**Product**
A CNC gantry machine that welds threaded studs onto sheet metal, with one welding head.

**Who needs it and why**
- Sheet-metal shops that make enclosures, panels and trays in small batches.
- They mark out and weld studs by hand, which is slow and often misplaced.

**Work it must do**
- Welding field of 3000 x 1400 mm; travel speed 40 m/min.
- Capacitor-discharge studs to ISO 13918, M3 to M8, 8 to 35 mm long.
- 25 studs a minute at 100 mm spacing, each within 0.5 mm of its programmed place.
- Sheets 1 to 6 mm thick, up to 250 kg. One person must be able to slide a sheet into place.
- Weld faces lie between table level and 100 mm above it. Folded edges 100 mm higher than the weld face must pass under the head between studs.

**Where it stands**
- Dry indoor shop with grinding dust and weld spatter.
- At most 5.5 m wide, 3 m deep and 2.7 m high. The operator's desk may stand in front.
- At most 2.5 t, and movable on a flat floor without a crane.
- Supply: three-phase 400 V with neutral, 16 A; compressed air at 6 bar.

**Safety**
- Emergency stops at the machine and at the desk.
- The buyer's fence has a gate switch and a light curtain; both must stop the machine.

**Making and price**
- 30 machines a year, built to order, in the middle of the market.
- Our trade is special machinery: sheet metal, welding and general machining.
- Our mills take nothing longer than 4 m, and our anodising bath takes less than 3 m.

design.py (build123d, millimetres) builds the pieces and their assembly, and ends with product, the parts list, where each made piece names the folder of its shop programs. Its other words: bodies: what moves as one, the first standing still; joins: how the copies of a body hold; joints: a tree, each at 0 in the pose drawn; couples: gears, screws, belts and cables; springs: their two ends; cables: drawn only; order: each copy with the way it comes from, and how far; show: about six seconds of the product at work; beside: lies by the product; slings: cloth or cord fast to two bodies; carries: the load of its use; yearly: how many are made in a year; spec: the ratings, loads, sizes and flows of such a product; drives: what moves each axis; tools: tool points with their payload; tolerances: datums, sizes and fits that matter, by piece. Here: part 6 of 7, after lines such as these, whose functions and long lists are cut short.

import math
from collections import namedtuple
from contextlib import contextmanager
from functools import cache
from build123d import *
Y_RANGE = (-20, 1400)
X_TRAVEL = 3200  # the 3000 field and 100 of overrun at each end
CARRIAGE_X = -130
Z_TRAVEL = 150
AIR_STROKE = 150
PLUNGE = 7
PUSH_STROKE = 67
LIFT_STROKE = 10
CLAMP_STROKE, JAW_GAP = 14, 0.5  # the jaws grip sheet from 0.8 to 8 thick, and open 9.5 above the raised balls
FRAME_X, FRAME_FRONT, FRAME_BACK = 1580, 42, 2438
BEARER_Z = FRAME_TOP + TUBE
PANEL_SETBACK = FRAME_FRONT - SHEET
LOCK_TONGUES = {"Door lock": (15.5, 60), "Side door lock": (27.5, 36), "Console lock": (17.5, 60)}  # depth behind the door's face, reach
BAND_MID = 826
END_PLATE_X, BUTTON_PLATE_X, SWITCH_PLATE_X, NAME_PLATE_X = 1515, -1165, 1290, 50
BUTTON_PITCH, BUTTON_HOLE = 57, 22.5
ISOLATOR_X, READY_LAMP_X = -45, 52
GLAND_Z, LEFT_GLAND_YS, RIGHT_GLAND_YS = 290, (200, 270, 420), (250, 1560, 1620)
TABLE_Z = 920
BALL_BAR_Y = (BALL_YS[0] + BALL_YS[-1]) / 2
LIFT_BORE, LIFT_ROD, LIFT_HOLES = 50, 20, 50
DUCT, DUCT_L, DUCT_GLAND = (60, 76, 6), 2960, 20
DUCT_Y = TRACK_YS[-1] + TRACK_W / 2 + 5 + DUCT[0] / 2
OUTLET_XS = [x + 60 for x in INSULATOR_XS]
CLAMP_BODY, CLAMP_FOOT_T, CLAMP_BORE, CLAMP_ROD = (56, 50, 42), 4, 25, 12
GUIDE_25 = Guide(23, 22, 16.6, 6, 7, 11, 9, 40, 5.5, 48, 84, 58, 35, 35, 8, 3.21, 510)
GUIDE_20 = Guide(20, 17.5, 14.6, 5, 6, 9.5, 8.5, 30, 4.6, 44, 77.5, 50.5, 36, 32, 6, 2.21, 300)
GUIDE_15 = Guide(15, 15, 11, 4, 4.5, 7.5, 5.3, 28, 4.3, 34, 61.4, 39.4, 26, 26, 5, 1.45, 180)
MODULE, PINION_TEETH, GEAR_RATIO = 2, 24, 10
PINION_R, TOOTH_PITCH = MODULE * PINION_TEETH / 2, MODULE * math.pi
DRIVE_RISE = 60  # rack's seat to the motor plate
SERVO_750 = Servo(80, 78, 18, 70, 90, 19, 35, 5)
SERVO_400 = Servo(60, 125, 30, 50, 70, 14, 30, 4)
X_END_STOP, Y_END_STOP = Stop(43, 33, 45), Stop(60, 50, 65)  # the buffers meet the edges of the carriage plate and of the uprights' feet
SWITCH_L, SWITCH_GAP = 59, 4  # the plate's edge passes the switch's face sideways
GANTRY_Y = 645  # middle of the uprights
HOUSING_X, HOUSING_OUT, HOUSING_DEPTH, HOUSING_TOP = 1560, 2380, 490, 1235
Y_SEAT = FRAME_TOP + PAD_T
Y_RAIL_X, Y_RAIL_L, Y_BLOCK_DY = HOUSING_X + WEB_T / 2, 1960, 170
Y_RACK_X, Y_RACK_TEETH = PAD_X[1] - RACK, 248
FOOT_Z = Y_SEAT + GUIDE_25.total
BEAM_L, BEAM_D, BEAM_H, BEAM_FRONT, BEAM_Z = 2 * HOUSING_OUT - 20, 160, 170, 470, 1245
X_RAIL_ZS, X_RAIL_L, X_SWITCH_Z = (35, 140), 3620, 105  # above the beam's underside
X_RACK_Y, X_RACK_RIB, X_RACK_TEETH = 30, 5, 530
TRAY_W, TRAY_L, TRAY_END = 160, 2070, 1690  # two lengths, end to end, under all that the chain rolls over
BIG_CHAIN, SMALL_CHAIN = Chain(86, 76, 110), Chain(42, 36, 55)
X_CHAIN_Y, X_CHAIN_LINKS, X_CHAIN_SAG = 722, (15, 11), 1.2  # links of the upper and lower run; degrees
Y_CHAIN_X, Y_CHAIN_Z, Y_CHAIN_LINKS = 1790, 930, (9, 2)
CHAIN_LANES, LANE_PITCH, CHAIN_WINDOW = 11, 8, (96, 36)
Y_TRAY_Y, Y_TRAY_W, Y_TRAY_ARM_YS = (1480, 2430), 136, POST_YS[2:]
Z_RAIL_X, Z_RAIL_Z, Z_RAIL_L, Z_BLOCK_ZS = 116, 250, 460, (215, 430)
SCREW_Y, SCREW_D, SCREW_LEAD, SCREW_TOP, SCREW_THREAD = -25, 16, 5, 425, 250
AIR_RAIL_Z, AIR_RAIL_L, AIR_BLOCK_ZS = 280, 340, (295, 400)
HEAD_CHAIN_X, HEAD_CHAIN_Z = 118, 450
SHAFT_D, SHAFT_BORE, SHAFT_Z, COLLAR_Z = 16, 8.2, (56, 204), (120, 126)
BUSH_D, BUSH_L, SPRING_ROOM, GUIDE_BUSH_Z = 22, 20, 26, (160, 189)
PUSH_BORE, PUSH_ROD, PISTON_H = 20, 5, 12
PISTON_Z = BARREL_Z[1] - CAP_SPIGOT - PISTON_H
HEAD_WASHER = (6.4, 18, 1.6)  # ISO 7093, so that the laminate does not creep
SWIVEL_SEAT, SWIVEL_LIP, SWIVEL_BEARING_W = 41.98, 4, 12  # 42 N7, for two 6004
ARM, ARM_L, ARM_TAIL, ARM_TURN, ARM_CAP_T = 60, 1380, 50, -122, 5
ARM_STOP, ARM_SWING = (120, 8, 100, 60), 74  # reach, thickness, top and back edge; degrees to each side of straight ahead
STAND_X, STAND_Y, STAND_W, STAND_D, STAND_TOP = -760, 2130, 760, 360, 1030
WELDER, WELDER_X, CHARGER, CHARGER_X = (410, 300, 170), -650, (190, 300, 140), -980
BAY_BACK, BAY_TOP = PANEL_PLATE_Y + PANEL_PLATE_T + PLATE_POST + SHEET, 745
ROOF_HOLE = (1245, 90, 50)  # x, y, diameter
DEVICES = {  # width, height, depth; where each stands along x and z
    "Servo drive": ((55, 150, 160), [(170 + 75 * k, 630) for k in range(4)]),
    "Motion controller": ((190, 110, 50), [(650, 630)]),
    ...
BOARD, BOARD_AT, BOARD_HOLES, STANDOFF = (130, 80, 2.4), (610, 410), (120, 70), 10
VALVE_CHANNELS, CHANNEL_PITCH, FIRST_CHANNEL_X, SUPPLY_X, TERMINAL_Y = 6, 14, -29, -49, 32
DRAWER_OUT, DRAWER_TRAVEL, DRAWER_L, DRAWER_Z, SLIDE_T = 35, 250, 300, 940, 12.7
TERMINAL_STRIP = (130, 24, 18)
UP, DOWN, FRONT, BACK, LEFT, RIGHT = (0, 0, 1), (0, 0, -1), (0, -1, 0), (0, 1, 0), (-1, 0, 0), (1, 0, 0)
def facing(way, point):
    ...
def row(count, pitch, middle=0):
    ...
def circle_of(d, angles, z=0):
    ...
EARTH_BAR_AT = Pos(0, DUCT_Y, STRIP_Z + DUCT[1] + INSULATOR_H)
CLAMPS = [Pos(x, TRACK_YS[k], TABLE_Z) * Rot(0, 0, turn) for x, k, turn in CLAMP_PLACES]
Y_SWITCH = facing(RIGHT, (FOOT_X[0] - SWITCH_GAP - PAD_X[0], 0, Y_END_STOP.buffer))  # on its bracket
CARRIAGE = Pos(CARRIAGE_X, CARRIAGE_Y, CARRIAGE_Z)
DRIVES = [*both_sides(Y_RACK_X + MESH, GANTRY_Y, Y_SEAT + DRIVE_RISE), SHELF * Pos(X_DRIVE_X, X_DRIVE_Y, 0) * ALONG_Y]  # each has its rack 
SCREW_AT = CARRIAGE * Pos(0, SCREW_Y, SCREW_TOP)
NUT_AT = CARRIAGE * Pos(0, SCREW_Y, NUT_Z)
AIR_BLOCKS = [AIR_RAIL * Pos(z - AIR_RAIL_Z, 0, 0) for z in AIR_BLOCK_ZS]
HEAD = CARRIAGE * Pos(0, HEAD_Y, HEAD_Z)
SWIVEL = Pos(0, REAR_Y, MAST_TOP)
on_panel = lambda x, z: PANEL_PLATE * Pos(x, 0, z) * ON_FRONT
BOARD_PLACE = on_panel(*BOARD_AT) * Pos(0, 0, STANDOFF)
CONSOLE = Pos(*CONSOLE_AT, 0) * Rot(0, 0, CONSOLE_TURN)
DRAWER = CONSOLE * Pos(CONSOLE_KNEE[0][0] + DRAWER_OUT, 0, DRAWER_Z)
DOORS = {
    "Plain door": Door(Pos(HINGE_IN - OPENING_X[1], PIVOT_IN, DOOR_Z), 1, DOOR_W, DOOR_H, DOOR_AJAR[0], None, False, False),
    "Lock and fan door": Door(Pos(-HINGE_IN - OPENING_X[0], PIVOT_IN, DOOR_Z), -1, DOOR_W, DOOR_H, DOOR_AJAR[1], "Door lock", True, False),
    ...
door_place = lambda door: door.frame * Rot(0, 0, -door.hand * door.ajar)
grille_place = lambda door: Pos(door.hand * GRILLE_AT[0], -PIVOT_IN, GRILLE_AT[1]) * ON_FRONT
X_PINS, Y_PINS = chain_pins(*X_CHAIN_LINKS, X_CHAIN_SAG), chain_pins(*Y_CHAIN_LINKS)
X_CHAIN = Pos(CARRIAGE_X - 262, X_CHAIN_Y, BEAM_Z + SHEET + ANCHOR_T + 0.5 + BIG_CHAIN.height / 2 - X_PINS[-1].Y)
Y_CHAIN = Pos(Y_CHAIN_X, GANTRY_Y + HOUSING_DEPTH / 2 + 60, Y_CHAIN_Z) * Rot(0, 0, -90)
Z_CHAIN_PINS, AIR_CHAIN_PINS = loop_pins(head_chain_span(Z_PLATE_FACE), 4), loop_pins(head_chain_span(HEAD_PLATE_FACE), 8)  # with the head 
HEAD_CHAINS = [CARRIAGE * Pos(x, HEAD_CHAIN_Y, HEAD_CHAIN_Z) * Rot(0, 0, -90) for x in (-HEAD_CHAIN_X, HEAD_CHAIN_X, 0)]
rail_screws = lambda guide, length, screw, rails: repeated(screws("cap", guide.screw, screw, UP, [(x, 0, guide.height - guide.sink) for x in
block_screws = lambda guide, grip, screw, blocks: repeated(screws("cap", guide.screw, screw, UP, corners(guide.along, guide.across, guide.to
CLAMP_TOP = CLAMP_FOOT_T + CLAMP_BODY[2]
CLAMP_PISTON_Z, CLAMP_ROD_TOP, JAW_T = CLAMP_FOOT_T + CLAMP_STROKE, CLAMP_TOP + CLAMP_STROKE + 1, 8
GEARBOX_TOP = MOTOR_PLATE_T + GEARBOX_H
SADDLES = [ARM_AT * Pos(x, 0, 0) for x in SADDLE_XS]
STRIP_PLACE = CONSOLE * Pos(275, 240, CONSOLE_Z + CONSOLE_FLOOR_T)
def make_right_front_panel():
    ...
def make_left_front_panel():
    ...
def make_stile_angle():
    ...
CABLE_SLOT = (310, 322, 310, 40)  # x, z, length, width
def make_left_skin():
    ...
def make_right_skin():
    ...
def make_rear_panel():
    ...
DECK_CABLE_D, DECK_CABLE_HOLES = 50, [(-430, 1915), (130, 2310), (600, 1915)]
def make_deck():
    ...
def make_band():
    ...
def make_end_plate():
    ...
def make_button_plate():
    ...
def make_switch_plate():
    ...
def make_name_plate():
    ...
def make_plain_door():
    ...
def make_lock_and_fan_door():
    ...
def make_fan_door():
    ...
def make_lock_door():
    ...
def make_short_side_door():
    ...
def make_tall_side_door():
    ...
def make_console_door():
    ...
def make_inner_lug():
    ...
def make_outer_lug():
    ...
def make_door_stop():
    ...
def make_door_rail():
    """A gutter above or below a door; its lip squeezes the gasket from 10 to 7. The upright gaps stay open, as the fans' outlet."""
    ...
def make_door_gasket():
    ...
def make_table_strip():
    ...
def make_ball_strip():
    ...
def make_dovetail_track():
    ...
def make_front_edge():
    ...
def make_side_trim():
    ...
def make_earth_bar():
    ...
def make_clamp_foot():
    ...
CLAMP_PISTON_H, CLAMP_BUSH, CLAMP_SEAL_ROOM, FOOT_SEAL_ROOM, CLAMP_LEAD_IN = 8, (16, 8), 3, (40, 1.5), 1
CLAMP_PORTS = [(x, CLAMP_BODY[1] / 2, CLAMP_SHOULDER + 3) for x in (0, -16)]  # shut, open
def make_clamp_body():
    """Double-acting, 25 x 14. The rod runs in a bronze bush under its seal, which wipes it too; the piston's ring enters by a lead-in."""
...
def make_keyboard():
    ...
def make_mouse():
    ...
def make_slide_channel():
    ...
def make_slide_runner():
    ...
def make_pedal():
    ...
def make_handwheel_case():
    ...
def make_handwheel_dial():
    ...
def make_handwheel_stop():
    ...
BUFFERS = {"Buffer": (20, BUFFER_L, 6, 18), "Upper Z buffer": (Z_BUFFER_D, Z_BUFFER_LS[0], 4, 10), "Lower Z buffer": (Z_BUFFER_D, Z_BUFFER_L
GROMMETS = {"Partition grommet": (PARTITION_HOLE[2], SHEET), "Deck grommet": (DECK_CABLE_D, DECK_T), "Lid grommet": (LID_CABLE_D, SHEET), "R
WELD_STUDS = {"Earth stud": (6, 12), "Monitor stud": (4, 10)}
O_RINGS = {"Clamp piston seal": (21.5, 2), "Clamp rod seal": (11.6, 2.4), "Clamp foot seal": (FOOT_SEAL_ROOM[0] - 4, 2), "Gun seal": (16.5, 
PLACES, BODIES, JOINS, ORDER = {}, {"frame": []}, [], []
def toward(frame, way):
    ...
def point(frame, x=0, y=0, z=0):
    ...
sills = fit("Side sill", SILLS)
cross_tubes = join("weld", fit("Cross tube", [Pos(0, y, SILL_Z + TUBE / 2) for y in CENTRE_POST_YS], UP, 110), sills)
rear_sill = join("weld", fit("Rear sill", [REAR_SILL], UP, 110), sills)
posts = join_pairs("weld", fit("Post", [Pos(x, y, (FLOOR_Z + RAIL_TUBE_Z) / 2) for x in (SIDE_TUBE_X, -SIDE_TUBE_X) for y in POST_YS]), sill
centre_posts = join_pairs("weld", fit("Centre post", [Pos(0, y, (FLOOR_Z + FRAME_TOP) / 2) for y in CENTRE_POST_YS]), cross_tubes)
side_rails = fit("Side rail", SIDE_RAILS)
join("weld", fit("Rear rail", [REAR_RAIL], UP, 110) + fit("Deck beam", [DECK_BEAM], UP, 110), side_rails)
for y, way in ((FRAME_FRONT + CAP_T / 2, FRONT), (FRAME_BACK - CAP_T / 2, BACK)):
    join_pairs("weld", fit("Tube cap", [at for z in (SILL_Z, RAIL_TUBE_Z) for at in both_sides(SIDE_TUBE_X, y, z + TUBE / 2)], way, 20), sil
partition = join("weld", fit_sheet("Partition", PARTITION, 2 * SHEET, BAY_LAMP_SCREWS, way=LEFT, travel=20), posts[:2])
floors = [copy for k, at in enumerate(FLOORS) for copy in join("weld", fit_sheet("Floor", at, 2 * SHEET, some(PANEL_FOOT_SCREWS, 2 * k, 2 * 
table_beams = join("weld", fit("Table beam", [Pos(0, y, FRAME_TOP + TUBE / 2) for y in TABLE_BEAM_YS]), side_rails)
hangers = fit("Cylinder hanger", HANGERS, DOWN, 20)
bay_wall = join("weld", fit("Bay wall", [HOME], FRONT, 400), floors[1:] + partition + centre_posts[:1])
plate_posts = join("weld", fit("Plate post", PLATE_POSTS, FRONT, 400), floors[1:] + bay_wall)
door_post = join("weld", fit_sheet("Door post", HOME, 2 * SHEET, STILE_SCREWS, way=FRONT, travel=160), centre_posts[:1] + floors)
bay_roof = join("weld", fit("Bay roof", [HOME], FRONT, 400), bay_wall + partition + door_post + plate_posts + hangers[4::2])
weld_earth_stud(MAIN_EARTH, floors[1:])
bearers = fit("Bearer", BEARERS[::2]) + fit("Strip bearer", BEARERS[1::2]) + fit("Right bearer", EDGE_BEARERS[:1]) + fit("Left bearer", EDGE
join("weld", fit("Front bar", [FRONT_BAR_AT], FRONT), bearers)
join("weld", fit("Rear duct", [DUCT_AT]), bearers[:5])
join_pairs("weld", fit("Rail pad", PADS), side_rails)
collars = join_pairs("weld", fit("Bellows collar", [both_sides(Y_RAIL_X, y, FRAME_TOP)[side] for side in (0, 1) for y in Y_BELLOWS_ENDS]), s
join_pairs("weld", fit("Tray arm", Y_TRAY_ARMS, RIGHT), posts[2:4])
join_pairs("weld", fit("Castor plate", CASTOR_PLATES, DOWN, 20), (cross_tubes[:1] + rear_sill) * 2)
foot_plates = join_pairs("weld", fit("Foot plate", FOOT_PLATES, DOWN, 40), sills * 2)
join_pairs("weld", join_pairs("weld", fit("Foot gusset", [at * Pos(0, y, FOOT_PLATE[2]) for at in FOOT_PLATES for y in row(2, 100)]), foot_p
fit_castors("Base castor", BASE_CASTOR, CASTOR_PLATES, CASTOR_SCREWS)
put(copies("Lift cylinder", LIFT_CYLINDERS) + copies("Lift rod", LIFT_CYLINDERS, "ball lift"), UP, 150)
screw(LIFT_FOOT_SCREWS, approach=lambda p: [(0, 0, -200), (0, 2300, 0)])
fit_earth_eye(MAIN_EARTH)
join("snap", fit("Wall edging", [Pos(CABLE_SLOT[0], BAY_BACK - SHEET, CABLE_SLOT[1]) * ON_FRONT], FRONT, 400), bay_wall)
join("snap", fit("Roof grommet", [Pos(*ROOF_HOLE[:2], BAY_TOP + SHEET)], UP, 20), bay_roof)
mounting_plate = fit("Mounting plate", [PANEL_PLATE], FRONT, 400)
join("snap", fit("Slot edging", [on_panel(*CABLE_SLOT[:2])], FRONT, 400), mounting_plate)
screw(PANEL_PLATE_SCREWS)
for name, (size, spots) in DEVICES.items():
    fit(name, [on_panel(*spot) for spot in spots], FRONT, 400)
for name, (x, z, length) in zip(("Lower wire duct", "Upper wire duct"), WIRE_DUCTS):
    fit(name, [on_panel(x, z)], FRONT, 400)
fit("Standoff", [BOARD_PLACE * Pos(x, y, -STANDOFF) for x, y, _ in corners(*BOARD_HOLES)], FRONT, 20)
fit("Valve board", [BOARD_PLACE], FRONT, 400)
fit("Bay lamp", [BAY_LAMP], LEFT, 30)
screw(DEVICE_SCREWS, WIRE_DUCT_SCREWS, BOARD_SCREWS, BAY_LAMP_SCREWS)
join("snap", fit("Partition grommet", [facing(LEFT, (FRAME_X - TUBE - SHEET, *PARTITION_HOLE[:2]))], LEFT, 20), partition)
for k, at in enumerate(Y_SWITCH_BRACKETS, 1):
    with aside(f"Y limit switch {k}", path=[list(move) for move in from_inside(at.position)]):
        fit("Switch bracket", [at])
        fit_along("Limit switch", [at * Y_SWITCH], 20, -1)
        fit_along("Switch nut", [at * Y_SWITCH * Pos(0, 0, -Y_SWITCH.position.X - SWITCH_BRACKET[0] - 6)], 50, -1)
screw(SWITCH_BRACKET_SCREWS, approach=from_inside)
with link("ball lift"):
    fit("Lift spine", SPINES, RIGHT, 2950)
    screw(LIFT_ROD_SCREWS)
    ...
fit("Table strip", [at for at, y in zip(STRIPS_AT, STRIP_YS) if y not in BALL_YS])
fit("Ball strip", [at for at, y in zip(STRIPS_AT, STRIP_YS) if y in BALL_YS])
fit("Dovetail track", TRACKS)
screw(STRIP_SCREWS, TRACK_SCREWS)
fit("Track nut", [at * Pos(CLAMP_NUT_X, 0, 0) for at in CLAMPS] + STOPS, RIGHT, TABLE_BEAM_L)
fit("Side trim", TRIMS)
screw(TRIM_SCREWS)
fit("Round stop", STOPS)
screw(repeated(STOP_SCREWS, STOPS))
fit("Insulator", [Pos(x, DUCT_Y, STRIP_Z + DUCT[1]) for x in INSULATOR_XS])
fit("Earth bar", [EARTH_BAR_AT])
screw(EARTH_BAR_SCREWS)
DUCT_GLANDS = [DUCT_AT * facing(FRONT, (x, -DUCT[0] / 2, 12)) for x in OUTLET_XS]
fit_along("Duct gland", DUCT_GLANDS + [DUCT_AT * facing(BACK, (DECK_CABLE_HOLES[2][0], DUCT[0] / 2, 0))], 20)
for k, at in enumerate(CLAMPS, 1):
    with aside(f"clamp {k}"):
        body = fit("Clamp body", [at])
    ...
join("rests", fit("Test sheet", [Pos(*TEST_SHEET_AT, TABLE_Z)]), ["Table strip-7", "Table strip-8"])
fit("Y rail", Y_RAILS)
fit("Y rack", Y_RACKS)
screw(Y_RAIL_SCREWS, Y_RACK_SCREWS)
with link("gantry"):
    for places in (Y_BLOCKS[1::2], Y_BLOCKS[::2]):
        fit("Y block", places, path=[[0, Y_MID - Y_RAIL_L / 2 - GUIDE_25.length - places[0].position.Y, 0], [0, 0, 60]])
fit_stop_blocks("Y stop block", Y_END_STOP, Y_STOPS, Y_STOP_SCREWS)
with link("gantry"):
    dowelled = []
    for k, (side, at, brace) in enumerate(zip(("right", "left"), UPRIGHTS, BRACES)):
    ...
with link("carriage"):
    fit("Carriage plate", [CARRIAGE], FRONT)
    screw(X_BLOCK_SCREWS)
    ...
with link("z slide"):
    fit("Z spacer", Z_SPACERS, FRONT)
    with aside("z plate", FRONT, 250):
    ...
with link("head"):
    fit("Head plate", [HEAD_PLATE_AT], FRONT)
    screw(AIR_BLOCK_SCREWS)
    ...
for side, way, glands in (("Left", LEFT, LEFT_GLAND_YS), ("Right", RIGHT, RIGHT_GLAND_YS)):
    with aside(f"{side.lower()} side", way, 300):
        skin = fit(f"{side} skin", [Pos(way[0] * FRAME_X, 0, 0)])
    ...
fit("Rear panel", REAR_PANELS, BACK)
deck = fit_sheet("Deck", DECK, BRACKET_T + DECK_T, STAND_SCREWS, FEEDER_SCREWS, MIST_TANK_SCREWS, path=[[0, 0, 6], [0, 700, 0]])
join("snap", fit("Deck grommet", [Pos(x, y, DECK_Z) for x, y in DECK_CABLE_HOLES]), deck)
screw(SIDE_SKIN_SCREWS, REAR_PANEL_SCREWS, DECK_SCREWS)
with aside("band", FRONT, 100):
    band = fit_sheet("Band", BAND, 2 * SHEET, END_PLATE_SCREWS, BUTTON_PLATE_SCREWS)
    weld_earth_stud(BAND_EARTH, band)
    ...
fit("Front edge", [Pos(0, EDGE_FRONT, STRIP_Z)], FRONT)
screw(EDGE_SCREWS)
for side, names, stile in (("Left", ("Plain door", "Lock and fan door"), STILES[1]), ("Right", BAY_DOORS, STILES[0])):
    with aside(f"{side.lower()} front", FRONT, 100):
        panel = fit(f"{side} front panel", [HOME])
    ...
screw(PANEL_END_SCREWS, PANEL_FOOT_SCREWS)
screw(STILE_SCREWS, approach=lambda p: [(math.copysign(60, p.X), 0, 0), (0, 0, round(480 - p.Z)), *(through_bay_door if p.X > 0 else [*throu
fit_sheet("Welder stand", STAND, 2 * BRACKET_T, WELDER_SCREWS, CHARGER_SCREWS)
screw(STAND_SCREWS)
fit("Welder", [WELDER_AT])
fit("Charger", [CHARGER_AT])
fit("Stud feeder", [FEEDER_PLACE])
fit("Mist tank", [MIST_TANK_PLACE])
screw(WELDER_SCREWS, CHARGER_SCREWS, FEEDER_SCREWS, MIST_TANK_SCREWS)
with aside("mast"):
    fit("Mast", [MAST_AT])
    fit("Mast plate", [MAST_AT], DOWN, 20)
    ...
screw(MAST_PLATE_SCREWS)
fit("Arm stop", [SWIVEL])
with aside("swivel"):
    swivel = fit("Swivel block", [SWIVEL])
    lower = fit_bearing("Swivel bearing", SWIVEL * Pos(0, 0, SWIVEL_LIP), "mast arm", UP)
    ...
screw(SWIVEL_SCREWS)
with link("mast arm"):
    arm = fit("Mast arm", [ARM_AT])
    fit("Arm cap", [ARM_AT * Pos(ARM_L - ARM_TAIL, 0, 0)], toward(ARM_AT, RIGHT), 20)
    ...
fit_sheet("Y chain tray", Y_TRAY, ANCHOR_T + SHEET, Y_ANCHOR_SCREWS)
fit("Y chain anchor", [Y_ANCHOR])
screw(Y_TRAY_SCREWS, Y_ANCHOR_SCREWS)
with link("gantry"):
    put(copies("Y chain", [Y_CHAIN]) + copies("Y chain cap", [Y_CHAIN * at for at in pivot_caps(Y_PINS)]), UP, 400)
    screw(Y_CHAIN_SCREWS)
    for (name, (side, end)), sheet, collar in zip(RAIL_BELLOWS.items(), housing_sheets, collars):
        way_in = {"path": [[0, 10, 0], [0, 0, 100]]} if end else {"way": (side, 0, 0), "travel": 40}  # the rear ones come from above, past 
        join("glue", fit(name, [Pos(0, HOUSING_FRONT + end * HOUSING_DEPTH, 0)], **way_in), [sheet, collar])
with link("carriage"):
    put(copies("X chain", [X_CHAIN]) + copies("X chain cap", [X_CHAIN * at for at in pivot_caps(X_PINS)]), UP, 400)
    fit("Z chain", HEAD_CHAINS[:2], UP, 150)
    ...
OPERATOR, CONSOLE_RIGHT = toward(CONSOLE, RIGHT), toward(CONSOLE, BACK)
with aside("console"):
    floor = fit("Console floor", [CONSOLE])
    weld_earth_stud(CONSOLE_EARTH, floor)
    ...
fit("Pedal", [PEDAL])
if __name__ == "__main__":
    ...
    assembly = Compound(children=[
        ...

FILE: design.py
        *[at * make_table_strip() for at in PLACES["Table strip"]],  # Table strip
        *[at * make_ball_strip() for at in PLACES["Ball strip"]],  # Ball strip
        *[at * make_dovetail_track() for at in PLACES["Dovetail track"]],  # Dovetail track
        *[at * make_screw("sunk", 6, 35) for at in PLACES["Countersunk screw M6x35"]],  # Countersunk screw M6x35
        *[at * make_screw("cap", 4, 16) for at in PLACES["Cap screw M4x16"]],  # Cap screw M4x16
        *[at * make_track_nut() for at in PLACES["Track nut"]],  # Track nut
        *[at * make_side_trim() for at in PLACES["Side trim"]],  # Side trim
        *[at * make_screw("sunk", 5, 16) for at in PLACES["Countersunk screw M5x16"]],  # Countersunk screw M5x16
        *[at * make_round_stop() for at in PLACES["Round stop"]],  # Round stop
        *[at * make_screw("cap", 6, 35) for at in PLACES["Cap screw M6x35"]],  # Cap screw M6x35
        *[at * make_insulator() for at in PLACES["Insulator"]],  # Insulator
        *[at * make_earth_bar() for at in PLACES["Earth bar"]],  # Earth bar
        *[at * make_screw("cap", 6, 12) for at in PLACES["Cap screw M6x12"]],  # Cap screw M6x12
        *[at * make_gland(DUCT_GLAND) for at in PLACES["Duct gland"]],  # Duct gland
        *[at * make_clamp_body() for at in PLACES["Clamp body"]],  # Clamp body
        *[at * make_clamp_piston() for at in PLACES["Clamp piston"]],  # Clamp piston
        *[at * make_o_ring(*O_RINGS["Clamp piston seal"]) for at in PLACES["Clamp piston seal"]],  # Clamp piston seal
        *[at * make_o_ring(*O_RINGS["Clamp rod seal"]) for at in PLACES["Clamp rod seal"]],  # Clamp rod seal
        *[at * make_ring(CLAMP_ROD, *CLAMP_BUSH) for at in PLACES["Clamp bush"]],  # Clamp bush
        *[at * make_o_ring(*O_RINGS["Clamp foot seal"]) for at in PLACES["Clamp foot seal"]],  # Clamp foot seal
        *[at * make_clamp_foot() for at in PLACES["Clamp foot"]],  # Clamp foot
        *[at * make_screw("sunk", 4, 12) for at in PLACES["Countersunk screw M4x12"]],  # Countersunk screw M4x12
        *[at * make_air_fitting() for at in PLACES["Air fitting"]],  # Air fitting
        *[at * make_screw("cap", 6, 14) for at in PLACES["Cap screw M6x14"]],  # Cap screw M6x14
        *[at * make_clamp_jaw() for at in PLACES["Clamp jaw"]],  # Clamp jaw
        *[at * make_screw("button", 6, 16) for at in PLACES["Button screw M6x16"]],  # Button screw M6x16
        *[at * make_screw("button", 5, 8) for at in PLACES["Button screw M5x8"]],  # Button screw M5x8
        *[at * make_test_sheet() for at in PLACES["Test sheet"]],  # Test sheet
        *[at * make_rail(GUIDE_25, Y_RAIL_L) for at in PLACES["Y rail"]],  # Y rail
        *[at * make_rack(Y_RACK_TEETH) for at in PLACES["Y rack"]],  # Y rack
        *[at * make_screw("cap", 6, 25) for at in PLACES["Cap screw M6x25"]],  # Cap screw M6x25
        *[at * make_screw("cap", 6, 30) for at in PLACES["Cap screw M6x30"]],  # Cap screw M6x30
        *[at * make_guide_block(GUIDE_25) for at in PLACES["Y block"]],  # Y block
        *[at * make_stop_block(Y_END_STOP) for at in PLACES["Y stop block"]],  # Y stop block
        *[at * make_buffer(*BUFFERS["Buffer"]) for at in PLACES["Buffer"]],  # Buffer
        *[at * make_switch_bracket() for at in PLACES["Switch bracket"]],  # Switch bracket
        *[at * make_limit_switch() for at in PLACES["Limit switch"]],  # Limit switch
        *[at * make_nut(12, 18, 6) for at in PLACES["Switch nut"]],  # Switch nut
        *[at * make_screw("cap", 6, 65) for at in PLACES["Cap screw M6x65"]],  # Cap screw M6x65
        *[at * make_upright_foot() for at in PLACES["Upright foot"]],  # Upright foot
        *[at * make_upright_web() for at in PLACES["Upright web"]],  # Upright web
        *[at * make_upright_brace() for at in PLACES["Upright brace"]],  # Upright brace
        *[at * make_head_frame() for at in PLACES["Head frame"]],  # Head frame
        *[at * make_screw("cap", 6, 20) for at in PLACES["Cap screw M6x20"]],  # Cap screw M6x20
        *[at * make_motor_plate() for at in PLACES["Motor plate"]],  # Motor plate
        *[at * make_gearbox_output() for at in PLACES["Gearbox output"]],  # Gearbox output
        *[at * make_gearbox_input() for at in PLACES["Gearbox input"]],  # Gearbox input
        *[at * make_gearbox_housing() for at in PLACES["Gearbox housing"]],  # Gearbox housing
        *[at * make_pinion() for at in PLACES["Pinion"]],  # Pinion
        *[at * make_screw("set", 6, 8) for at in PLACES["Set screw M6x8"]],  # Set screw M6x8
        *[at * make_servo_housing(SERVO_750) for at in PLACES["Axis servo"]],  # Axis servo
        *[at * make_servo_encoder(SERVO_750) for at in PLACES["Axis servo encoder"]],  # Axis servo encoder
        *[at * make_servo_rotor(SERVO_750) for at in PLACES["Axis servo rotor"]],  # Axis servo rotor
        *[at * make_screw("cap", 5, 16) for at in PLACES["Cap screw M5x16"]],  # Cap screw M5x16
        *[at * make_inner_beam_seat() for at in PLACES["Inner beam seat"]],  # Inner beam seat
        *[at * make_outer_beam_seat() for at in PLACES["Outer beam seat"]],  # Outer beam seat
        *[at * make_housing_lid() for at in PLACES["Housing lid"]],  # Housing lid
        *[at * make_grommet(*GROMMETS["Lid grommet"]) for at in PLACES["Lid grommet"]],  # Lid grommet
        *[at * make_screw("button", 4, 10) for at in PLACES["Button screw M4x10"]],  # Button screw M4x10
        *[at * make_beam() for at in PLACES["Beam"]],  # Beam
        *[at * make_rail_bed() for at in PLACES["Rail bed"]],  # Rail bed
        *[at * make_rack_bed() for at in PLACES["Rack bed"]],  # Rack bed
        *[at * make_dowel() for at in PLACES["Dowel"]],  # Dowel
        *[at * make_screw("cap", 10, 35) for at in PLACES["Cap screw M10x35"]],  # Cap screw M10x35
        *[at * make_screw("cap", 10, 55) for at in PLACES["Cap screw M10x55"]],  # Cap screw M10x55
        *[at * make_screw("cap", 8, 20) for at in PLACES["Cap screw M8x20"]],  # Cap screw M8x20
        *[at * make_screw("cap", 4, 25) for at in PLACES["Cap screw M4x25"]],  # Cap screw M4x25
        *[at * make_screw("button", 6, 8) for at in PLACES["Button screw M6x8"]],  # Button screw M6x8
        *[at * make_screw("set", 5, 5) for at in PLACES["Set screw M5x5"]],  # Set screw M5x5
        *[at * make_housing_wrap() for at in PLACES["Housing wrap"]],  # Housing wrap
        *[at * make_wrap_bar() for at in PLACES["Wrap bar"]],  # Wrap bar
        *[at * make_housing_sheet() for at in PLACES["Housing sheet"]],  # Housing sheet
        *[at * make_housing_chain_sheet() for at in PLACES["Housing chain sheet"]],  # Housing chain sheet
        *[at * make_rail(GUIDE_20, X_RAIL_L) for at in PLACES["X rail"]],  # X rail
        *[at * make_rack(X_RACK_TEETH) for at in PLACES["X rack"]],  # X rack
        *[at * make_screw("cap", 5, 20) for at in PLACES["Cap screw M5x20"]],  # Cap screw M5x20
        *[at * make_guide_block(GUIDE_20) for at in PLACES["X block"]],  # X block
        *[at * make_stop_block(X_END_STOP) for at in PLACES["X stop block"]],  # X stop block
        *[at * make_screw("cap", 6, 45) for at in PLACES["Cap screw M6x45"]],  # Cap screw M6x45
        *[at * make_beam_end() for at in PLACES["Beam end"]],  # Beam end
        *[at * make_x_chain_tray() for at in PLACES["X chain tray"]],  # X chain tray
        *[at * make_chain_anchor(BIG_CHAIN) for at in PLACES["X chain anchor"]],  # X chain anchor
        *[at * make_y_chain_bracket() for at in PLACES["Y chain bracket"]],  # Y chain bracket
        *[at * make_screw("sunk", 4, 8) for at in PLACES["Countersunk screw M4x8"]],  # Countersunk screw M4x8
        *[at * make_carriage_plate() for at in PLACES["Carriage plate"]],  # Carriage plate
        *[at * make_motor_shelf() for at in PLACES["Motor shelf"]],  # Motor shelf
        *[at * make_shelf_gusset() for at in PLACES["Shelf gusset"]],  # Shelf gusset
        *[at * make_screw("cap", 5, 25) for at in PLACES["Cap screw M5x25"]],  # Cap screw M5x25
        *[at * make_left_bellows_plate() for at in PLACES["Left bellows plate"]],  # Left bellows plate
        *[at * make_right_bellows_plate() for at in PLACES["Right bellows plate"]],  # Right bellows plate
        *[at * make_drive_skirt() for at in PLACES["Drive skirt"]],  # Drive skirt
        *[at * make_x_chain_bracket() for at in PLACES["X chain bracket"]],  # X chain bracket
        *[at * make_rail(GUIDE_15, Z_RAIL_L) for at in PLACES["Z rail"]],  # Z rail
        *[at * make_screw("cap", 5, 12) for at in PLACES["Cap screw M5x12"]],  # Cap screw M5x12
        *[at * make_screw("cap", 4, 20) for at in PLACES["Cap screw M4x20"]],  # Cap screw M4x20
        *[at * make_guide_block(GUIDE_15) for at in PLACES["Z block"]],  # Z block
        *[at * make_ball_screw() for at in PLACES["Ball screw"]],  # Ball screw
        *[at * make_ball_nut() for at in PLACES["Ball nut"]],  # Ball nut
        *[at * make_nut_housing() for at in PLACES["Nut housing"]],  # Nut housing
        *[at * make_buffer(*BUFFERS["Upper Z buffer"]) for at in PLACES["Upper Z buffer"]],  # Upper Z buffer
        *[at * make_buffer(*BUFFERS["Lower Z buffer"]) for at in PLACES["Lower Z buffer"]],  # Lower Z buffer
        *[at * make_z_switch() for at in PLACES["Z switch"]],  # Z switch
        *[at * make_fixed_bearing_block() for at in PLACES["Fixed bearing block"]],  # Fixed bearing block
        *[at * make_ring(JOURNAL, 17.1, BEARING_W) for at in PLACES["Thrust bearing inner"]],  # Thrust bearing inner
        *[at * make_ring(17.2, 28, BEARING_W) for at in PLACES["Thrust bearing outer"]],  # Thrust bearing outer
        *[at * make_bearing_cap() for at in PLACES["Bearing cap"]],  # Bearing cap
        *[at * make_screw("cap", 4, 12) for at in PLACES["Cap screw M4x12"]],  # Cap screw M4x12
        *[at * make_ring(JOURNAL, 17, 6) for at in PLACES["Bearing spacer"]],  # Bearing spacer
        *[at * make_nut(JOURNAL, 18, 6) for at in PLACES["Bearing lock nut"]],  # Bearing lock nut
        *[at * make_ring(SCREW_END, 15.1, BEARING_W) for at in PLACES["Floating bearing inner"]],  # Floating bearing inner
        *[at * make_ring(15.2, 26, BEARING_W) for at in PLACES["Floating bearing outer"]],  # Floating bearing outer
        *[at * make_ring(9.6, 13, 1) for at in PLACES["Circlip"]],  # Circlip
        *[at * make_floating_bearing_block() for at in PLACES["Floating bearing block"]],  # Floating bearing block
        *[at * make_coupling() for at in PLACES["Coupling"]],  # Coupling
        *[at * make_z_motor_plate() for at in PLACES["Z motor plate"]],  # Z motor plate
        *[at * make_servo_housing(SERVO_400) for at in PLACES["Z servo"]],  # Z servo
        *[at * make_servo_encoder(SERVO_400) for at in PLACES["Z servo encoder"]],  # Z servo encoder
        *[at * make_servo_rotor(SERVO_400) for at in PLACES["Z servo rotor"]],  # Z servo rotor
        *[at * make_screw("set", 4, 10) for at in PLACES["Set screw M4x10"]],  # Set screw M4x10
        *[at * make_screw("set", 4, 8) for at in PLACES["Set screw M4x8"]],  # Set screw M4x8
        *[at * make_z_spacer() for at in PLACES["Z spacer"]],  # Z spacer
        *[at * make_z_plate() for at in PLACES["Z plate"]],  # Z plate
        *[at * make_cylinder_bracket() for at in PLACES["Cylinder bracket"]],  # Cylinder bracket
        *[at * make_screw("cap", 4, 35) for at in PLACES["Cap screw M4x35"]],  # Cap screw M4x35
        *[at * make_rail(GUIDE_15, AIR_RAIL_L) for at in PLACES["Air slide rail"]],  # Air slide rail
        *[at * make_guide_block(GUIDE_15) for at in PLACES["Air slide block"]],  # Air slide block
        *[at * make_air_cylinder() for at in PLACES["Air cylinder"]],  # Air cylinder
        *[at * make_air_cylinder_rod() for at in PLACES["Air cylinder rod"]],  # Air cylinder rod
        *[at * make_nut(NOSE_THREAD, 30, 8) for at in PLACES["Cylinder nut"]],  # Cylinder nut
        *[at * make_check_valve() for at in PLACES["Check valve"]],  # Check valve
        *[at * make_regulator_bracket() for at in PLACES["Regulator bracket"]],  # Regulator bracket
        *[at * make_regulator() for at in PLACES["Regulator"]],  # Regulator
        *[at * make_gauge() for at in PLACES["Gauge"]],  # Gauge
        *[at * make_chain_anchor(SMALL_CHAIN) for at in PLACES["Z chain anchor"]],  # Z chain anchor
        *[at * make_head_plate() for at in PLACES["Head plate"]],  # Head plate
        *[at * make_nut(10, 16, 5) for at in PLACES["Rod lock nut"]],  # Rod lock nut
        *[at * make_rod_lug() for at in PLACES["Rod lug"]],  # Rod lug
        *[at * make_chain_anchor(SMALL_CHAIN) for at in PLACES["Air chain anchor"]],  # Air chain anchor
        *[at * make_gun_body() for at in PLACES["Gun body"]],  # Gun body
        *[at * make_ring(SHAFT_D, BUSH_D, BUSH_L) for at in PLACES["Nose bush"]],  # Nose bush
        *[at * make_gun_shaft() for at in PLACES["Gun shaft"]],  # Gun shaft
        *[at * make_screw("set", 4, 25) for at in PLACES["Set screw M4x25"]],  # Set screw M4x25
        *[at * make_gun_spring() for at in PLACES["Gun spring"]],  # Gun spring
        *[at * make_guide_bush() for at in PLACES["Guide bush"]],  # Guide bush
        *[at * make_o_ring(*O_RINGS["Push rod seal"]) for at in PLACES["Push rod seal"]],  # Push rod seal
        *[at * make_gun_cylinder() for at in PLACES["Gun cylinder"]],  # Gun cylinder
        *[at * make_gun_housing() for at in PLACES["Gun housing"]],  # Gun housing
        *[at * make_ring(*ROD_WASHER) for at in PLACES["Rod washer"]],  # Rod washer
        *[at * make_insulator_backing() for at in PLACES["Insulator backing"]],  # Insulator backing
        *[at * make_head_bracket() for at in PLACES["Head bracket"]],  # Head bracket
        *[at * make_head_insulator() for at in PLACES["Head insulator"]],  # Head insulator
        *[at * make_ring(*HEAD_WASHER) for at in PLACES["Head washer"]],  # Head washer
        *[at * make_screw("cap", 6, 55) for at in PLACES["Cap screw M6x55"]],  # Cap screw M6x55
        *[at * make_loading_piston() for at in PLACES["Loading piston"]],  # Loading piston
        *[at * make_push_rod() for at in PLACES["Push rod"]],  # Push rod
        *[at * make_o_ring(*O_RINGS["Gun seal"]) for at in PLACES["Gun seal"]],  # Gun seal
        *[at * make_gun_cap() for at in PLACES["Gun cap"]],  # Gun cap
        *[at * make_feed_block() for at in PLACES["Feed block"]],  # Feed block
        *[at * make_feed_tube() for at in PLACES["Feed tube"]],  # Feed tube
        *[at * make_current_lug() for at in PLACES["Current lug"]],  # Current lug
        *[at * make_cable_eye() for at in PLACES["Cable eye"]],  # Cable eye
        *[at * make_nut(6, 10, 7) for at in PLACES["Current lug nut"]],  # Current lug nut
        *[at * make_screw("set", 5, 12) for at in PLACES["Set screw M5x12"]],  # Set screw M5x12
        *[at * make_collet() for at in PLACES["Collet"]],  # Collet
        *[at * make_union_nut() for at in PLACES["Union nut"]],  # Union nut
        *[at * make_o_ring(*O_RINGS["Collet ring"]) for at in PLACES["Collet ring"]],  # Collet ring
        *[at * make_nozzle_bracket() for at in PLACES["Nozzle bracket"]],  # Nozzle bracket
        *[at * make_mist_nozzle() for at in PLACES["Mist nozzle"]],  # Mist nozzle
        *[at * make_nut(8, 13, 4) for at in PLACES["Nozzle nut"]],  # Nozzle nut
        *[at * make_hose_union() for at in PLACES["Hose union"]],  # Hose union
        *[at * make_pipe_bracket() for at in PLACES["Pipe bracket"]],  # Pipe bracket
        *[at * make_bulkhead_union() for at in PLACES["Bulkhead union"]],  # Bulkhead union
        *[at * make_nut(BULKHEAD_D, 24, 5) for at in PLACES["Bulkhead nut"]],  # Bulkhead nut
        *[at * make_stud_pipe() for at in PLACES["Stud pipe"]],  # Stud pipe
        *[at * make_ring_sensor() for at in PLACES["Ring sensor"]],  # Ring sensor
        *[at * make_left_skin() for at in PLACES["Left skin"]],  # Left skin
        *[at * make_outer_lug() for at in PLACES["Outer lug"]],  # Outer lug
        *[at * make_door_bumper() for at in PLACES["Door bumper"]],  # Door bumper
        *[at * make_short_side_door() for at in PLACES["Short side door"]],  # Short side door
        *[at * make_lock(*LOCK_TONGUES["Side door lock"]) for at in PLACES["Side door lock"]],  # Side door lock
        *[at * make_screw("button", 4, 6) for at in PLACES["Button screw M4x6"]],  # Button screw M4x6
        *[at * make_pivot_pin() for at in PLACES["Pivot pin"]],  # Pivot pin
        *[at * make_tall_side_door() for at in PLACES["Tall side door"]],  # Tall side door
        *[at * make_gland(32) for at in PLACES["Main gland"]],  # Main gland
        *[at * make_nut(32, 41, 7) for at in PLACES["Gland nut"]],  # Gland nut
        *[at * make_right_skin() for at in PLACES["Right skin"]],  # Right skin
        *[at * make_rear_panel() for at in PLACES["Rear panel"]],  # Rear panel
        *[at * make_deck() for at in PLACES["Deck"]],  # Deck
        *[at * make_clinch_nut(5) for at in PLACES["Clinch nut M5"]],  # Clinch nut M5
        *[at * make_grommet(*GROMMETS["Deck grommet"]) for at in PLACES["Deck grommet"]],  # Deck grommet
        *[at * make_screw("button", 5, 12) for at in PLACES["Button screw M5x12"]],  # Button screw M5x12
        *[at * make_band() for at in PLACES["Band"]],  # Band
        *[at * make_end_plate() for at in PLACES["End plate"]],  # End plate
        *[at * make_end_plate() for at in PLACES["Rating plate"]],  # Rating plate
        *[at * make_button_plate() for at in PLACES["Button plate"]],  # Button plate
        *[at * make_switch_plate() for at in PLACES["Switch plate"]],  # Switch plate
        *[at * make_name_plate() for at in PLACES["Name plate"]],  # Name plate
        *[at * make_isolator() for at in PLACES["Isolator"]],  # Isolator
        *[at * make_isolator_knob() for at in PLACES["Isolator knob"]],  # Isolator knob
        *[at * make_screw("button", 4, 8) for at in PLACES["Button screw M4x8"]],  # Button screw M4x8
        *[at * make_stop_button() for at in PLACES["Stop button"]],  # Stop button
        *[at * make_contact_block() for at in PLACES["Stop button contacts"]],  # Stop button contacts
        *[at * make_push_button() for at in PLACES["White button"]],  # White button
        *[at * make_contact_block() for at in PLACES["White button contacts"]],  # White button contacts
        *[at * make_push_button() for at in PLACES["Green button"]],  # Green button
        *[at * make_contact_block() for at in PLACES["Green button contacts"]],  # Green button contacts
        *[at * make_front_edge() for at in PLACES["Front edge"]],  # Front edge
        *[at * make_screw("button", 4, 16) for at in PLACES["Button screw M4x16"]],  # Button screw M4x16
        *[at * make_left_front_panel() for at in PLACES["Left front panel"]],  # Left front panel
        *[at * make_door_rail() for at in PLACES["Door rail"]],  # Door rail
        *[at * make_stile_angle() for at in PLACES["Stile angle"]],  # Stile angle
        *[at * make_inner_lug() for at in PLACES["Inner lug"]],  # Inner lug
        *[at * make_plain_door() for at in PLACES["Plain door"]],  # Plain door
        *[at * make_shoot_bolt() for at in PLACES["Shoot bolt"]],  # Shoot bolt
        *[at * make_door_gasket() for at in PLACES["Door gasket"]],  # Door gasket
        *[at * make_lock_and_fan_door() for at in PLACES["Lock and fan door"]],  # Lock and fan door
        *[at * make_lock(*LOCK_TONGUES["Door lock"]) for at in PLACES["Door lock"]],  # Door lock
        *[at * make_filter_fan() for at in PLACES["Filter fan"]],  # Filter fan
        *[at * make_right_front_panel() for at in PLACES["Right front panel"]],  # Right front panel
        *[at * make_fan_door() for at in PLACES["Fan door"]],  # Fan door
        *[at * make_lock_door() for at in PLACES["Lock door"]],  # Lock door
        *[at * make_welder_stand() for at in PLACES["Welder stand"]],  # Welder stand
        *[at * make_welder() for at in PLACES["Welder"]],  # Welder
        *[at * make_charger() for at in PLACES["Charger"]],  # Charger

        *[at * make_stud_feeder() for at in PLACES["Stud feeder"]],  # Stud feeder
        *[at * make_mist_tank() for at in PLACES["Mist tank"]],  # Mist tank
        *[at * make_mast() for at in PLACES["Mast"]],  # Mast
        *[at * make_mast_plate() for at in PLACES["Mast plate"]],  # Mast plate
        *[at * make_screw("cap", 8, 25) for at in PLACES["Cap screw M8x25"]],  # Cap screw M8x25
        *[at * make_arm_stop() for at in PLACES["Arm stop"]],  # Arm stop
        *[at * make_swivel_block() for at in PLACES["Swivel block"]],  # Swivel block
        *[at * make_ring(20, 27, SWIVEL_BEARING_W) for at in PLACES["Swivel bearing inner"]],  # Swivel bearing inner
        *[at * make_ring(27.1, 42, SWIVEL_BEARING_W) for at in PLACES["Swivel bearing outer"]],  # Swivel bearing outer
        *[at * make_swivel_spacer() for at in PLACES["Swivel spacer"]],  # Swivel spacer
        *[at * make_swivel_pin() for at in PLACES["Swivel pin"]],  # Swivel pin
        *[at * make_ring(8.4, 26, 3) for at in PLACES["Swivel washer"]],  # Swivel washer
        *[at * make_screw("cap", 8, 16) for at in PLACES["Cap screw M8x16"]],  # Cap screw M8x16
        *[at * make_mast_arm() for at in PLACES["Mast arm"]],  # Mast arm
        *[at * make_arm_cap() for at in PLACES["Arm cap"]],  # Arm cap
        *[at * make_cable_saddle() for at in PLACES["Cable saddle"]],  # Cable saddle
        *[at * make_slot_nut() for at in PLACES["Slot nut"]],  # Slot nut
        *[at * make_screw("cap", 6, 70) for at in PLACES["Cap screw M6x70"]],  # Cap screw M6x70
        *[at * make_tube_loop() for at in PLACES["Tube loop"]],  # Tube loop
        *[at * make_y_chain_tray() for at in PLACES["Y chain tray"]],  # Y chain tray
        *[at * make_chain_anchor(BIG_CHAIN) for at in PLACES["Y chain anchor"]],  # Y chain anchor
        *[at * make_y_chain() for at in PLACES["Y chain"]],  # Y chain
        *[at * make_pivot_cap() for at in PLACES["Y chain cap"]],  # Y chain cap
        *[at * make_rail_bellows(1, 0) for at in PLACES["Right front bellows"]],  # Right front bellows
        *[at * make_rail_bellows(1, 1) for at in PLACES["Right rear bellows"]],  # Right rear bellows
        *[at * make_rail_bellows(-1, 0) for at in PLACES["Left front bellows"]],  # Left front bellows
        *[at * make_rail_bellows(-1, 1) for at in PLACES["Left rear bellows"]],  # Left rear bellows
        *[at * make_x_chain() for at in PLACES["X chain"]],  # X chain
        *[at * make_pivot_cap() for at in PLACES["X chain cap"]],  # X chain cap
        *[at * make_z_chain() for at in PLACES["Z chain"]],  # Z chain
        *[at * make_air_chain() for at in PLACES["Air chain"]],  # Air chain
        *[at * make_right_cover_wing() for at in PLACES["Right cover wing"]],  # Right cover wing
        *[at * make_left_cover_wing() for at in PLACES["Left cover wing"]],  # Left cover wing
        *[at * make_cover_hood() for at in PLACES["Cover hood"]],  # Cover hood
        *[at * make_beam_bellows(-1) for at in PLACES["Left beam bellows"]],  # Left beam bellows
        *[at * make_beam_bellows(1) for at in PLACES["Right beam bellows"]],  # Right beam bellows
        *[at * make_console_floor() for at in PLACES["Console floor"]],  # Console floor
        *[at * make_console_side() for at in PLACES["Console side"]],  # Console side
        *[at * make_slide_bar() for at in PLACES["Slide bar"]],  # Slide bar
        *[at * make_mouse_shelf() for at in PLACES["Mouse shelf"]],  # Mouse shelf
        *[at * make_console_front() for at in PLACES["Console front"]],  # Console front
        *[at * make_door_stop() for at in PLACES["Console door stop"]],  # Console door stop
        *[at * make_inner_lug() for at in PLACES["Console lug"]],  # Console lug
        *[at * make_console_desk() for at in PLACES["Console desk"]],  # Console desk
        *[at * make_weld_stud(*WELD_STUDS["Monitor stud"]) for at in PLACES["Monitor stud"]],  # Monitor stud
        *[at * make_console_back() for at in PLACES["Console back"]],  # Console back
        *[at * make_castor_fork(CONSOLE_CASTOR) for at in PLACES["Console castor"]],  # Console castor
        *[at * make_castor_wheel(CONSOLE_CASTOR) for at in PLACES["Console castor wheel"]],  # Console castor wheel
        *[at * make_screw("cap", 5, 8) for at in PLACES["Cap screw M5x8"]],  # Cap screw M5x8
        *[at * make_computer() for at in PLACES["Computer"]],  # Computer
        *[at * make_terminal_strip() for at in PLACES["Terminal strip"]],  # Terminal strip
        *[at * make_monitor() for at in PLACES["Monitor"]],  # Monitor
        *[at * make_nut(4, 7, 3.2) for at in PLACES["Monitor nut"]],  # Monitor nut
        *[at * make_slide_runner() for at in PLACES["Slide runner"]],  # Slide runner
        *[at * make_slide_channel() for at in PLACES["Slide channel"]],  # Slide channel
        *[at * make_console_door() for at in PLACES["Console door"]],  # Console door
        *[at * make_lock(*LOCK_TONGUES["Console lock"]) for at in PLACES["Console lock"]],  # Console lock
        *[at * make_drawer_tray() for at in PLACES["Drawer tray"]],  # Drawer tray
        *[at * make_drawer_front() for at in PLACES["Drawer front"]],  # Drawer front
        *[at * make_drawer_end() for at in PLACES["Drawer end"]],  # Drawer end
        *[at * make_keyboard() for at in PLACES["Keyboard"]],  # Keyboard
        *[at * make_mouse() for at in PLACES["Mouse"]],  # Mouse
        *[at * make_handwheel_case() for at in PLACES["Handwheel"]],  # Handwheel
        *[at * make_handwheel_dial() for at in PLACES["Handwheel dial"]],  # Handwheel dial
        *[at * make_handwheel_stop() for at in PLACES["Handwheel stop"]],  # Handwheel stop
        *[at * make_pedal() for at in PLACES["Pedal"]],  # Pedal
    ])


# ================================================================ the product
def slide(name, on, moves, at, axis, travel, **more):
    return {"name": name, "type": "slide", "on": on, "moves": moves, "at": at, "axis": list(axis), "range": list(travel), **more}


def hinge(name, on, at, axis=UP, **more):
    return {"name": name, "type": "hinge", "on": on, "moves": name, "at": at, "axis": list(axis), **more}


RACK_DRIVES = (("right Y", "Y", "gantry", 1, "Y rack-1"), ("left Y", "Y", "gantry", -1, "Y rack-2"), ("X", "X", "carriage", -1, "X rack-1"))
DEGREES_A_MM = math.degrees(1 / PINION_R)
CLAMP_NUMBERS = range(1, len(CLAMPS) + 1)
JOINTS = [
    slide("Y", "frame", "gantry", [0, GANTRY_Y, FOOT_Z], BACK, Y_RANGE),
    slide("X", "gantry", "carriage", point(CARRIAGE, z=sum(X_RAIL_ZS) / 2), RIGHT, [-X_TRAVEL / 2 - CARRIAGE_X, X_TRAVEL / 2 - CARRIAGE_X]),
    slide("Z", "carriage", "z slide", point(NUT_AT), UP, [-Z_TRAVEL, 0]),
    slide("air slide", "z slide", "head", point(AIR_BLOCKS[0]), UP, [-AIR_STROKE, 0]),
    slide("plunge", "head", "plunger", point(HEAD, z=COLLAR_Z[0]), UP, [0, PLUNGE]),
    slide("load stud", "plunger", "loading piston", point(HEAD, z=PISTON_Z), UP, [-PUSH_STROKE, 0]),
    slide("ball lift", "frame", "ball lift", [0, BALL_BAR_Y, BEARER_Z], UP, [0, LIFT_STROKE]),
    hinge("z screw", "carriage", point(SCREW_AT)),
    hinge("mast arm", "frame", point(SWIVEL), range=[-90 - ARM_SWING - ARM_TURN, ARM_SWING - 90 - ARM_TURN], holds_by="load"),
    slide("drawer", "frame", "drawer", point(DRAWER), OPERATOR, [-DRAWER_OUT, DRAWER_TRAVEL - DRAWER_OUT]),
    *[hinge(f"{name} {part}", body, point(at)) for (name, axis, body, sense, rack), at in zip(RACK_DRIVES, DRIVES) for part in ("pinion", "rotor")],
    *[slide(f"clamp {k}", "frame", f"clamp {k}", point(at, z=CLAMP_TOP), UP, [-CLAMP_STROKE, 0]) for k, at in zip(CLAMP_NUMBERS, CLAMPS)],
    *[hinge(name.lower(), "frame", point(door.frame), (0, 0, -door.hand), range=[-door.ajar, door.swing - door.ajar], holds_by="hand") for name, door in DOORS.items()],
]
COUPLES = [{"follows": "z screw", "drive": "Z", "ratio": -360 / SCREW_LEAD, "between": ["Ball screw-1", "Ball nut-1"], "unit": True}]
for k, (name, axis, body, sense, rack) in enumerate(RACK_DRIVES, 1):
    COUPLES += [{"follows": f"{name} pinion", "drive": axis, "ratio": sense * DEGREES_A_MM, "between": [f"Pinion-{k}", rack]},
                {"follows": f"{name} rotor", "drive": f"{name} pinion", "ratio": GEAR_RATIO, "between": [f"Gearbox input-{k}", f"Gearbox output-{k}"], "unit": True}]

RACK_FORCE = round(0.95 * 2.4 * GEAR_RATIO / PINION_R * 1000)  # N from one 750 W servo
SCREW_FORCE = round(0.9 * 1.3 * 2 * math.pi / SCREW_LEAD * 1000)
air_force = lambda bore, rod=0: round(0.6 * math.pi / 4 * (bore ** 2 - rod ** 2))  # at 6 bar
CLAMP_FORCE = air_force(CLAMP_BORE, CLAMP_ROD)
drive = lambda joint, fixed, moving, rated, peak, speed, brake=False: {"joint": joint, "by": [fixed, moving], "rated": rated, "peak": peak, "speed": speed, "brake": brake}
DRIVE_LIST = [
    drive("Y", "Axis servo-1", "Axis servo rotor-1", 2 * RACK_FORCE, 6 * RACK_FORCE, 667),  # two servos, one on each side, kept in step by the controller
    drive("X", "Axis servo-3", "Axis servo rotor-3", RACK_FORCE, 3 * RACK_FORCE, 667),
    drive("Z", "Z servo-1", "Z servo rotor-1", SCREW_FORCE, 3 * SCREW_FORCE, 250, True),
    drive("air slide", "Air cylinder-1", "Air cylinder rod-1", air_force(25, 10), air_force(25), 300),
    drive("load stud", "Gun cylinder-1", "Loading piston-1", air_force(PUSH_BORE, PUSH_ROD), air_force(PUSH_BORE), 500),
    drive("ball lift", "Lift cylinder-1", "Lift rod-1", 8 * air_force(LIFT_BORE), 8 * air_force(LIFT_BORE), 50),  # eight cylinders on one valve
    *[drive(f"clamp {k}", f"Clamp body-{k}", f"Clamp piston-{k}", CLAMP_FORCE, CLAMP_FORCE, 50) for k in CLAMP_NUMBERS],
]


def cable(d, finish, *way, bend=0):
    """Straight runs with round corners. A body's name among the points says what carries those after it."""
    body, points = "frame", []
    for item in way:
        if isinstance(item, str):
            body = item
        else:
            points.append((body, Vector(*item)))
    runs = list(zip(points, points[1:]))
    halves = [(b - a).length / 2 for (_, a), (_, b) in runs]
    rounded, through = [0, *[min(bend or 5 * d, *pair) for pair in zip(halves, halves[1:])], 0], []
    for k, ((before, a), (after, b)) in enumerate(runs):
        heading = (b - a).normalized()
        start, end = a + heading * rounded[k], b - heading * rounded[k + 1]
        for carrier, p in [(before, start)] + [(after, end)] * ((end - start).length > 1):
            through.append([carrier, [round(v, 1) for v in p], [round(v, 3) for v in heading]])
    return {"d": d, "finish": finish, "through": through}


def through_chain(frame, pins, lane):
    return [point(frame, p.X, lane, p.Y) for p in pins]


def terminal(name, k=0, dx=0, side=-1):
    """A device's lower or upper terminal, and the point in front of it where its wire turns."""
    (width, height, depth), spots = DEVICES[name]
    return [point(on_panel(*spots[k]), dx, side * (height / 2 - 11), depth - 12 + out) for out in (0, 45)]


def board_terminal(x, side):
    """The last stretch of a two-core lead to the valve board: inputs below, valves above."""
    return [point(BOARD_PLACE, x, side * TERMINAL_Y, z) for z in (140, BOARD[2] + 10)]


def x_limit_lead(at):
    """From the switch's tail out through the beam's back."""
    return ["gantry", point(at, z=-SWITCH_L), point(at, z=SWITCH_GAP - GUIDE_20.total - BEAM_D - 27)]


def y_limit_lead(at):
    return [point(at * Y_SWITCH, z=z) for z in (-SWITCH_L, -SWITCH_L - 35)]


def behind_plate(lane):
    """Through the mounting plate and the bay's wall, in two rows."""
    x, z = CABLE_SLOT[0] - 135 + 13 * (lane % 22), CABLE_SLOT[1] + (8 if lane >= 22 else -8)
    return [(x, 115, z), (x, BAY_BACK + 50, z)]


chain_lane = lambda lane: row(CHAIN_LANES, LANE_PITCH)[lane]
GLAND_SEATS = [(1, u, v) for u in row(2, 8.4) for v in row(2, 8.4)] + [(2, *p[:2]) for p in circle_of(14, range(0, 360, 60))] + [(2, 0, 0)]


def to_gantry(lane):
    """Through the plate and a gland on the right, and along the Y chain into the right housing."""
    gland, du, dv = GLAND_SEATS[lane]
    across, y, z = chain_lane(lane), RIGHT_GLAND_YS[gland] + du, GLAND_Z + dv
    x, start = Y_CHAIN_X + across, behind_plate(lane)
    return [*start, (start[1][0], y, z), (x, y, z), (x, Y_TRAY_Y[0] - 70, z), (x, Y_TRAY_Y[0] - 70, Y_CHAIN_Z + Y_PINS[-1].Y), "gantry", *through_chain(Y_CHAIN, Y_PINS[::-1], across),
            (x, GANTRY_Y + LID_CABLE_HOLE[1], Y_CHAIN_Z + 8)]


def lid_hole(side, lane, z):
    return (side * (HOUSING_X + LID_CABLE_HOLE[0]) + row(4, 9)[lane % 4], GANTRY_Y + LID_CABLE_HOLE[1] + row(3, 9)[lane // 4], z)


def along_x_chain(lane):
    across = chain_lane(lane)
    return [(TRAY_END + 30, X_CHAIN_Y + across, X_CHAIN.position.Z + X_PINS[-1].Y), "carriage", *through_chain(X_CHAIN, X_PINS[::-1], across), point(X_CHAIN, 110 + 6 * lane, across)]


def to_carriage(lane):
    return [*to_gantry(lane), lid_hole(1, lane, 1100), lid_hole(1, lane, X_CHAIN.position.Z + X_PINS[-1].Y), *along_x_chain(lane)]


def at_bond(pattern, k=0):
    """The last stretch of an earth lead, down to its eye."""
    return [point(pattern.places[k], z=z) for z in (35, 3.3)]


def over_head_chain(k, lane):
    pins = (Z_CHAIN_PINS, Z_CHAIN_PINS, AIR_CHAIN_PINS)[k]
    return [point(HEAD_CHAINS[k], -110, lane, -62), point(HEAD_CHAINS[k], -4, lane, -62), *through_chain(HEAD_CHAINS[k], pins, lane), point(HEAD_CHAINS[k], pins[-1].X, lane, -30)]


def past_pipe_bracket(lane):
    return [*over_head_chain(2, lane), "head", point(HEAD, lane, 55, 385)]


def coil(x, y, d, radii, start):
    """Spare cable that lies on the floor."""
    return [(x + r * math.cos(math.radians(start + 60 * k + 360 * n)), y + r * math.sin(math.radians(start + 60 * k)), d / 2 + 1 + d * (n + k / 6)) for n, r in enumerate(radii) for k in range(6)]


def side_gland(side, y, *outs):
    return [(side * (FRAME_X + out), y, GLAND_Z) for out in outs]


def fan_lead(name):
    """From the back of a door's fan, in a loop past the hinge."""
    door = DOORS[name]
    fan = door_place(door) * grille_place(door)
    return [name.lower(), point(fan, 0, -59, -45), point(fan, 0, -59, -80), "frame", point(door.frame, 10 * door.hand, 85, 170)]


def clamp_lines(k, x, outlet):
    """The two air hoses and the earth lead of one clamp, and the sleeve that takes them across the table."""
    at, z = CLAMPS[k], TABLE_Z + 14
    side, y = toward(at, LEFT)[0], at.position.Y
    start, turn = Vector(at.position.X + 110 * side, y - 50 * side, z + 30), Vector(at.position.X + 215 * side, y - 70 * side, z)
    sleeve = [start, turn, Vector((turn.X + outlet) / 2 + 30 - 70 * side, (turn.Y + DUCT_Y) / 2 - 40, z), Vector(outlet + 30, DUCT_Y - 230, z), Vector(outlet + 30, DUCT_Y - 140, z + 70)]
    sleeve = [tuple(p) for p in sleeve]
    ports, mouth = [at * facing(BACK, port) for port in CLAMP_PORTS], DUCT_GLANDS[OUTLET_XS.index(outlet)]
    return [
        cable(16, BLUE, *sleeve, bend=400),
        *[cable(6, BLUE, point(port, z=19), point(port, z=65), point(at, 3 * u - 48, 60, 110), *sleeve, point(mouth, u, 0, 70), point(mouth, u, 0, -5), bend=400) for port, u in zip(ports, (3.2, -3.2))],
        cable(5, EARTH, f"clamp {k + 1}", point(at, -20, 0, CLAMP_ROD_TOP + JAW_T + 1), point(at, -30, 0, 130), "frame", *sleeve, (x + 40, DUCT_Y - 60, z + 150), (x, DUCT_Y, z + 140), point(EARTH_BAR_AT, x, 0, 11), bend=400),
    ]


# Electrics
# 3 x 400 V and neutral, 16 A: right gland, isolator, mains filter, breaker row.
# Earth goes to a stud on the bay's floor; from there to the plate, the bay's doors, the band and the mast, and through the chains to both uprights, the beam, the carriage, its hood, the Z plate and the head plate.
# 230 V, 16 A a phase, through the contactor: four servo drives (5 A, 15 A peak) and the charger (7 A), which charges the welder to 220 V.
# 230 V, 6 A, not switched: power supply, stud feeder, and the console's computer, which gives the monitor 12 V. The console has its own earth stud.
# 24 V, 10 A, from the power supply: motion controller, safety relay, filter fans, bay lamp, sensors. Valve board, dump valve, contactor and Z brake get theirs through the safety relay.
# Servo drives 1 to 4: right Y, left Y, X and Z; one hybrid cable each carries the phases, the encoder and, for Z, the brake.
# The stop loop has two channels and runs in series: safety relay, band button, console cable, terminal strip, console button, handwheel button, and back. The fence's gate switch and light curtain have the relay's second input.
# Its delayed contacts, 0.5 s later, set safe torque off and the Z brake and drop the contactor. The check valve on the air cylinder keeps the head from falling; it can be lifted by hand.
# Controller inputs: eight limit switches, the air cylinder's reed switches, the ring sensor, the dump valve's pressure switch (no weld under 5 bar), the white and green buttons, the pedal, the handwheel.
# Controller outputs, through the valve board: air slide, loading piston, ball lift, clamps, spray valve, feeder's escapement; and the welder's trigger. The mist tank stands at constant pressure.
# Weld current: welder, 25 mm2 cable, current lug, feed block, collet, stud, sheet, clamp jaws, earth leads, earth bar, welder.
RUBBER, BLUE, EARTH, PALE, SIGNAL = "black rubber", "#2f86d0 plastic", "#c4cf3a plastic", "#ecebe4 plastic", "grey plastic"
SOCKET_Z = Y_SEAT + DRIVE_RISE + GEARBOX_TOP + SERVO_750.length - 18
WELDER_FACE, SOCKETS_Z = STAND_Y - WELDER[1] / 2 - 16, STAND_TOP + 50
SADDLE_WAY = lambda k, *steps: [point(SADDLES[k], dx, 0, SADDLE_EYE_Z + dz) for dx, dz in steps]
LOOP_Z = ARM + 35
deck_hole = lambda k, *zs, dx=0: [(DECK_CABLE_HOLES[k][0] + dx, DECK_CABLE_HOLES[k][1], z) for z in zs]
under_deck = lambda lane, k, dx=0: [*behind_plate(lane), (behind_plate(lane)[1][0], DECK_CABLE_HOLES[k][1], 400), *deck_hole(k, 400, dx=dx)]
roof_hole = lambda k, *zs: [(ROOF_HOLE[0] + u, ROOF_HOLE[1] + v, z) for u, v, _ in circle_of(28, [45 * k]) for z in zs]
band_wire = lambda x, k: [(x, PANEL_SETBACK + 45, BAND_MID), (x, 106, BAND_MID), (x, 106, 785), *roof_hole(k, 785, 715)]
BAND_BUTTON_XS = [*row(3, BUTTON_PITCH, BUTTON_PLATE_X), SWITCH_PLATE_X + READY_LAMP_X]
SENSOR_HUB = point(CARRIAGE, -HEAD_CHAIN_X - 8, 148, 388)  # the carriage's sensors share one cable
console_terminal = lambda k: [point(STRIP_PLACE, row(12, 8)[k], 0, TERMINAL_STRIP[2] + z) for z in (0, 70)]
CONSOLE_OUTLET = CONSOLE * facing(LEFT, CONSOLE_GLAND)
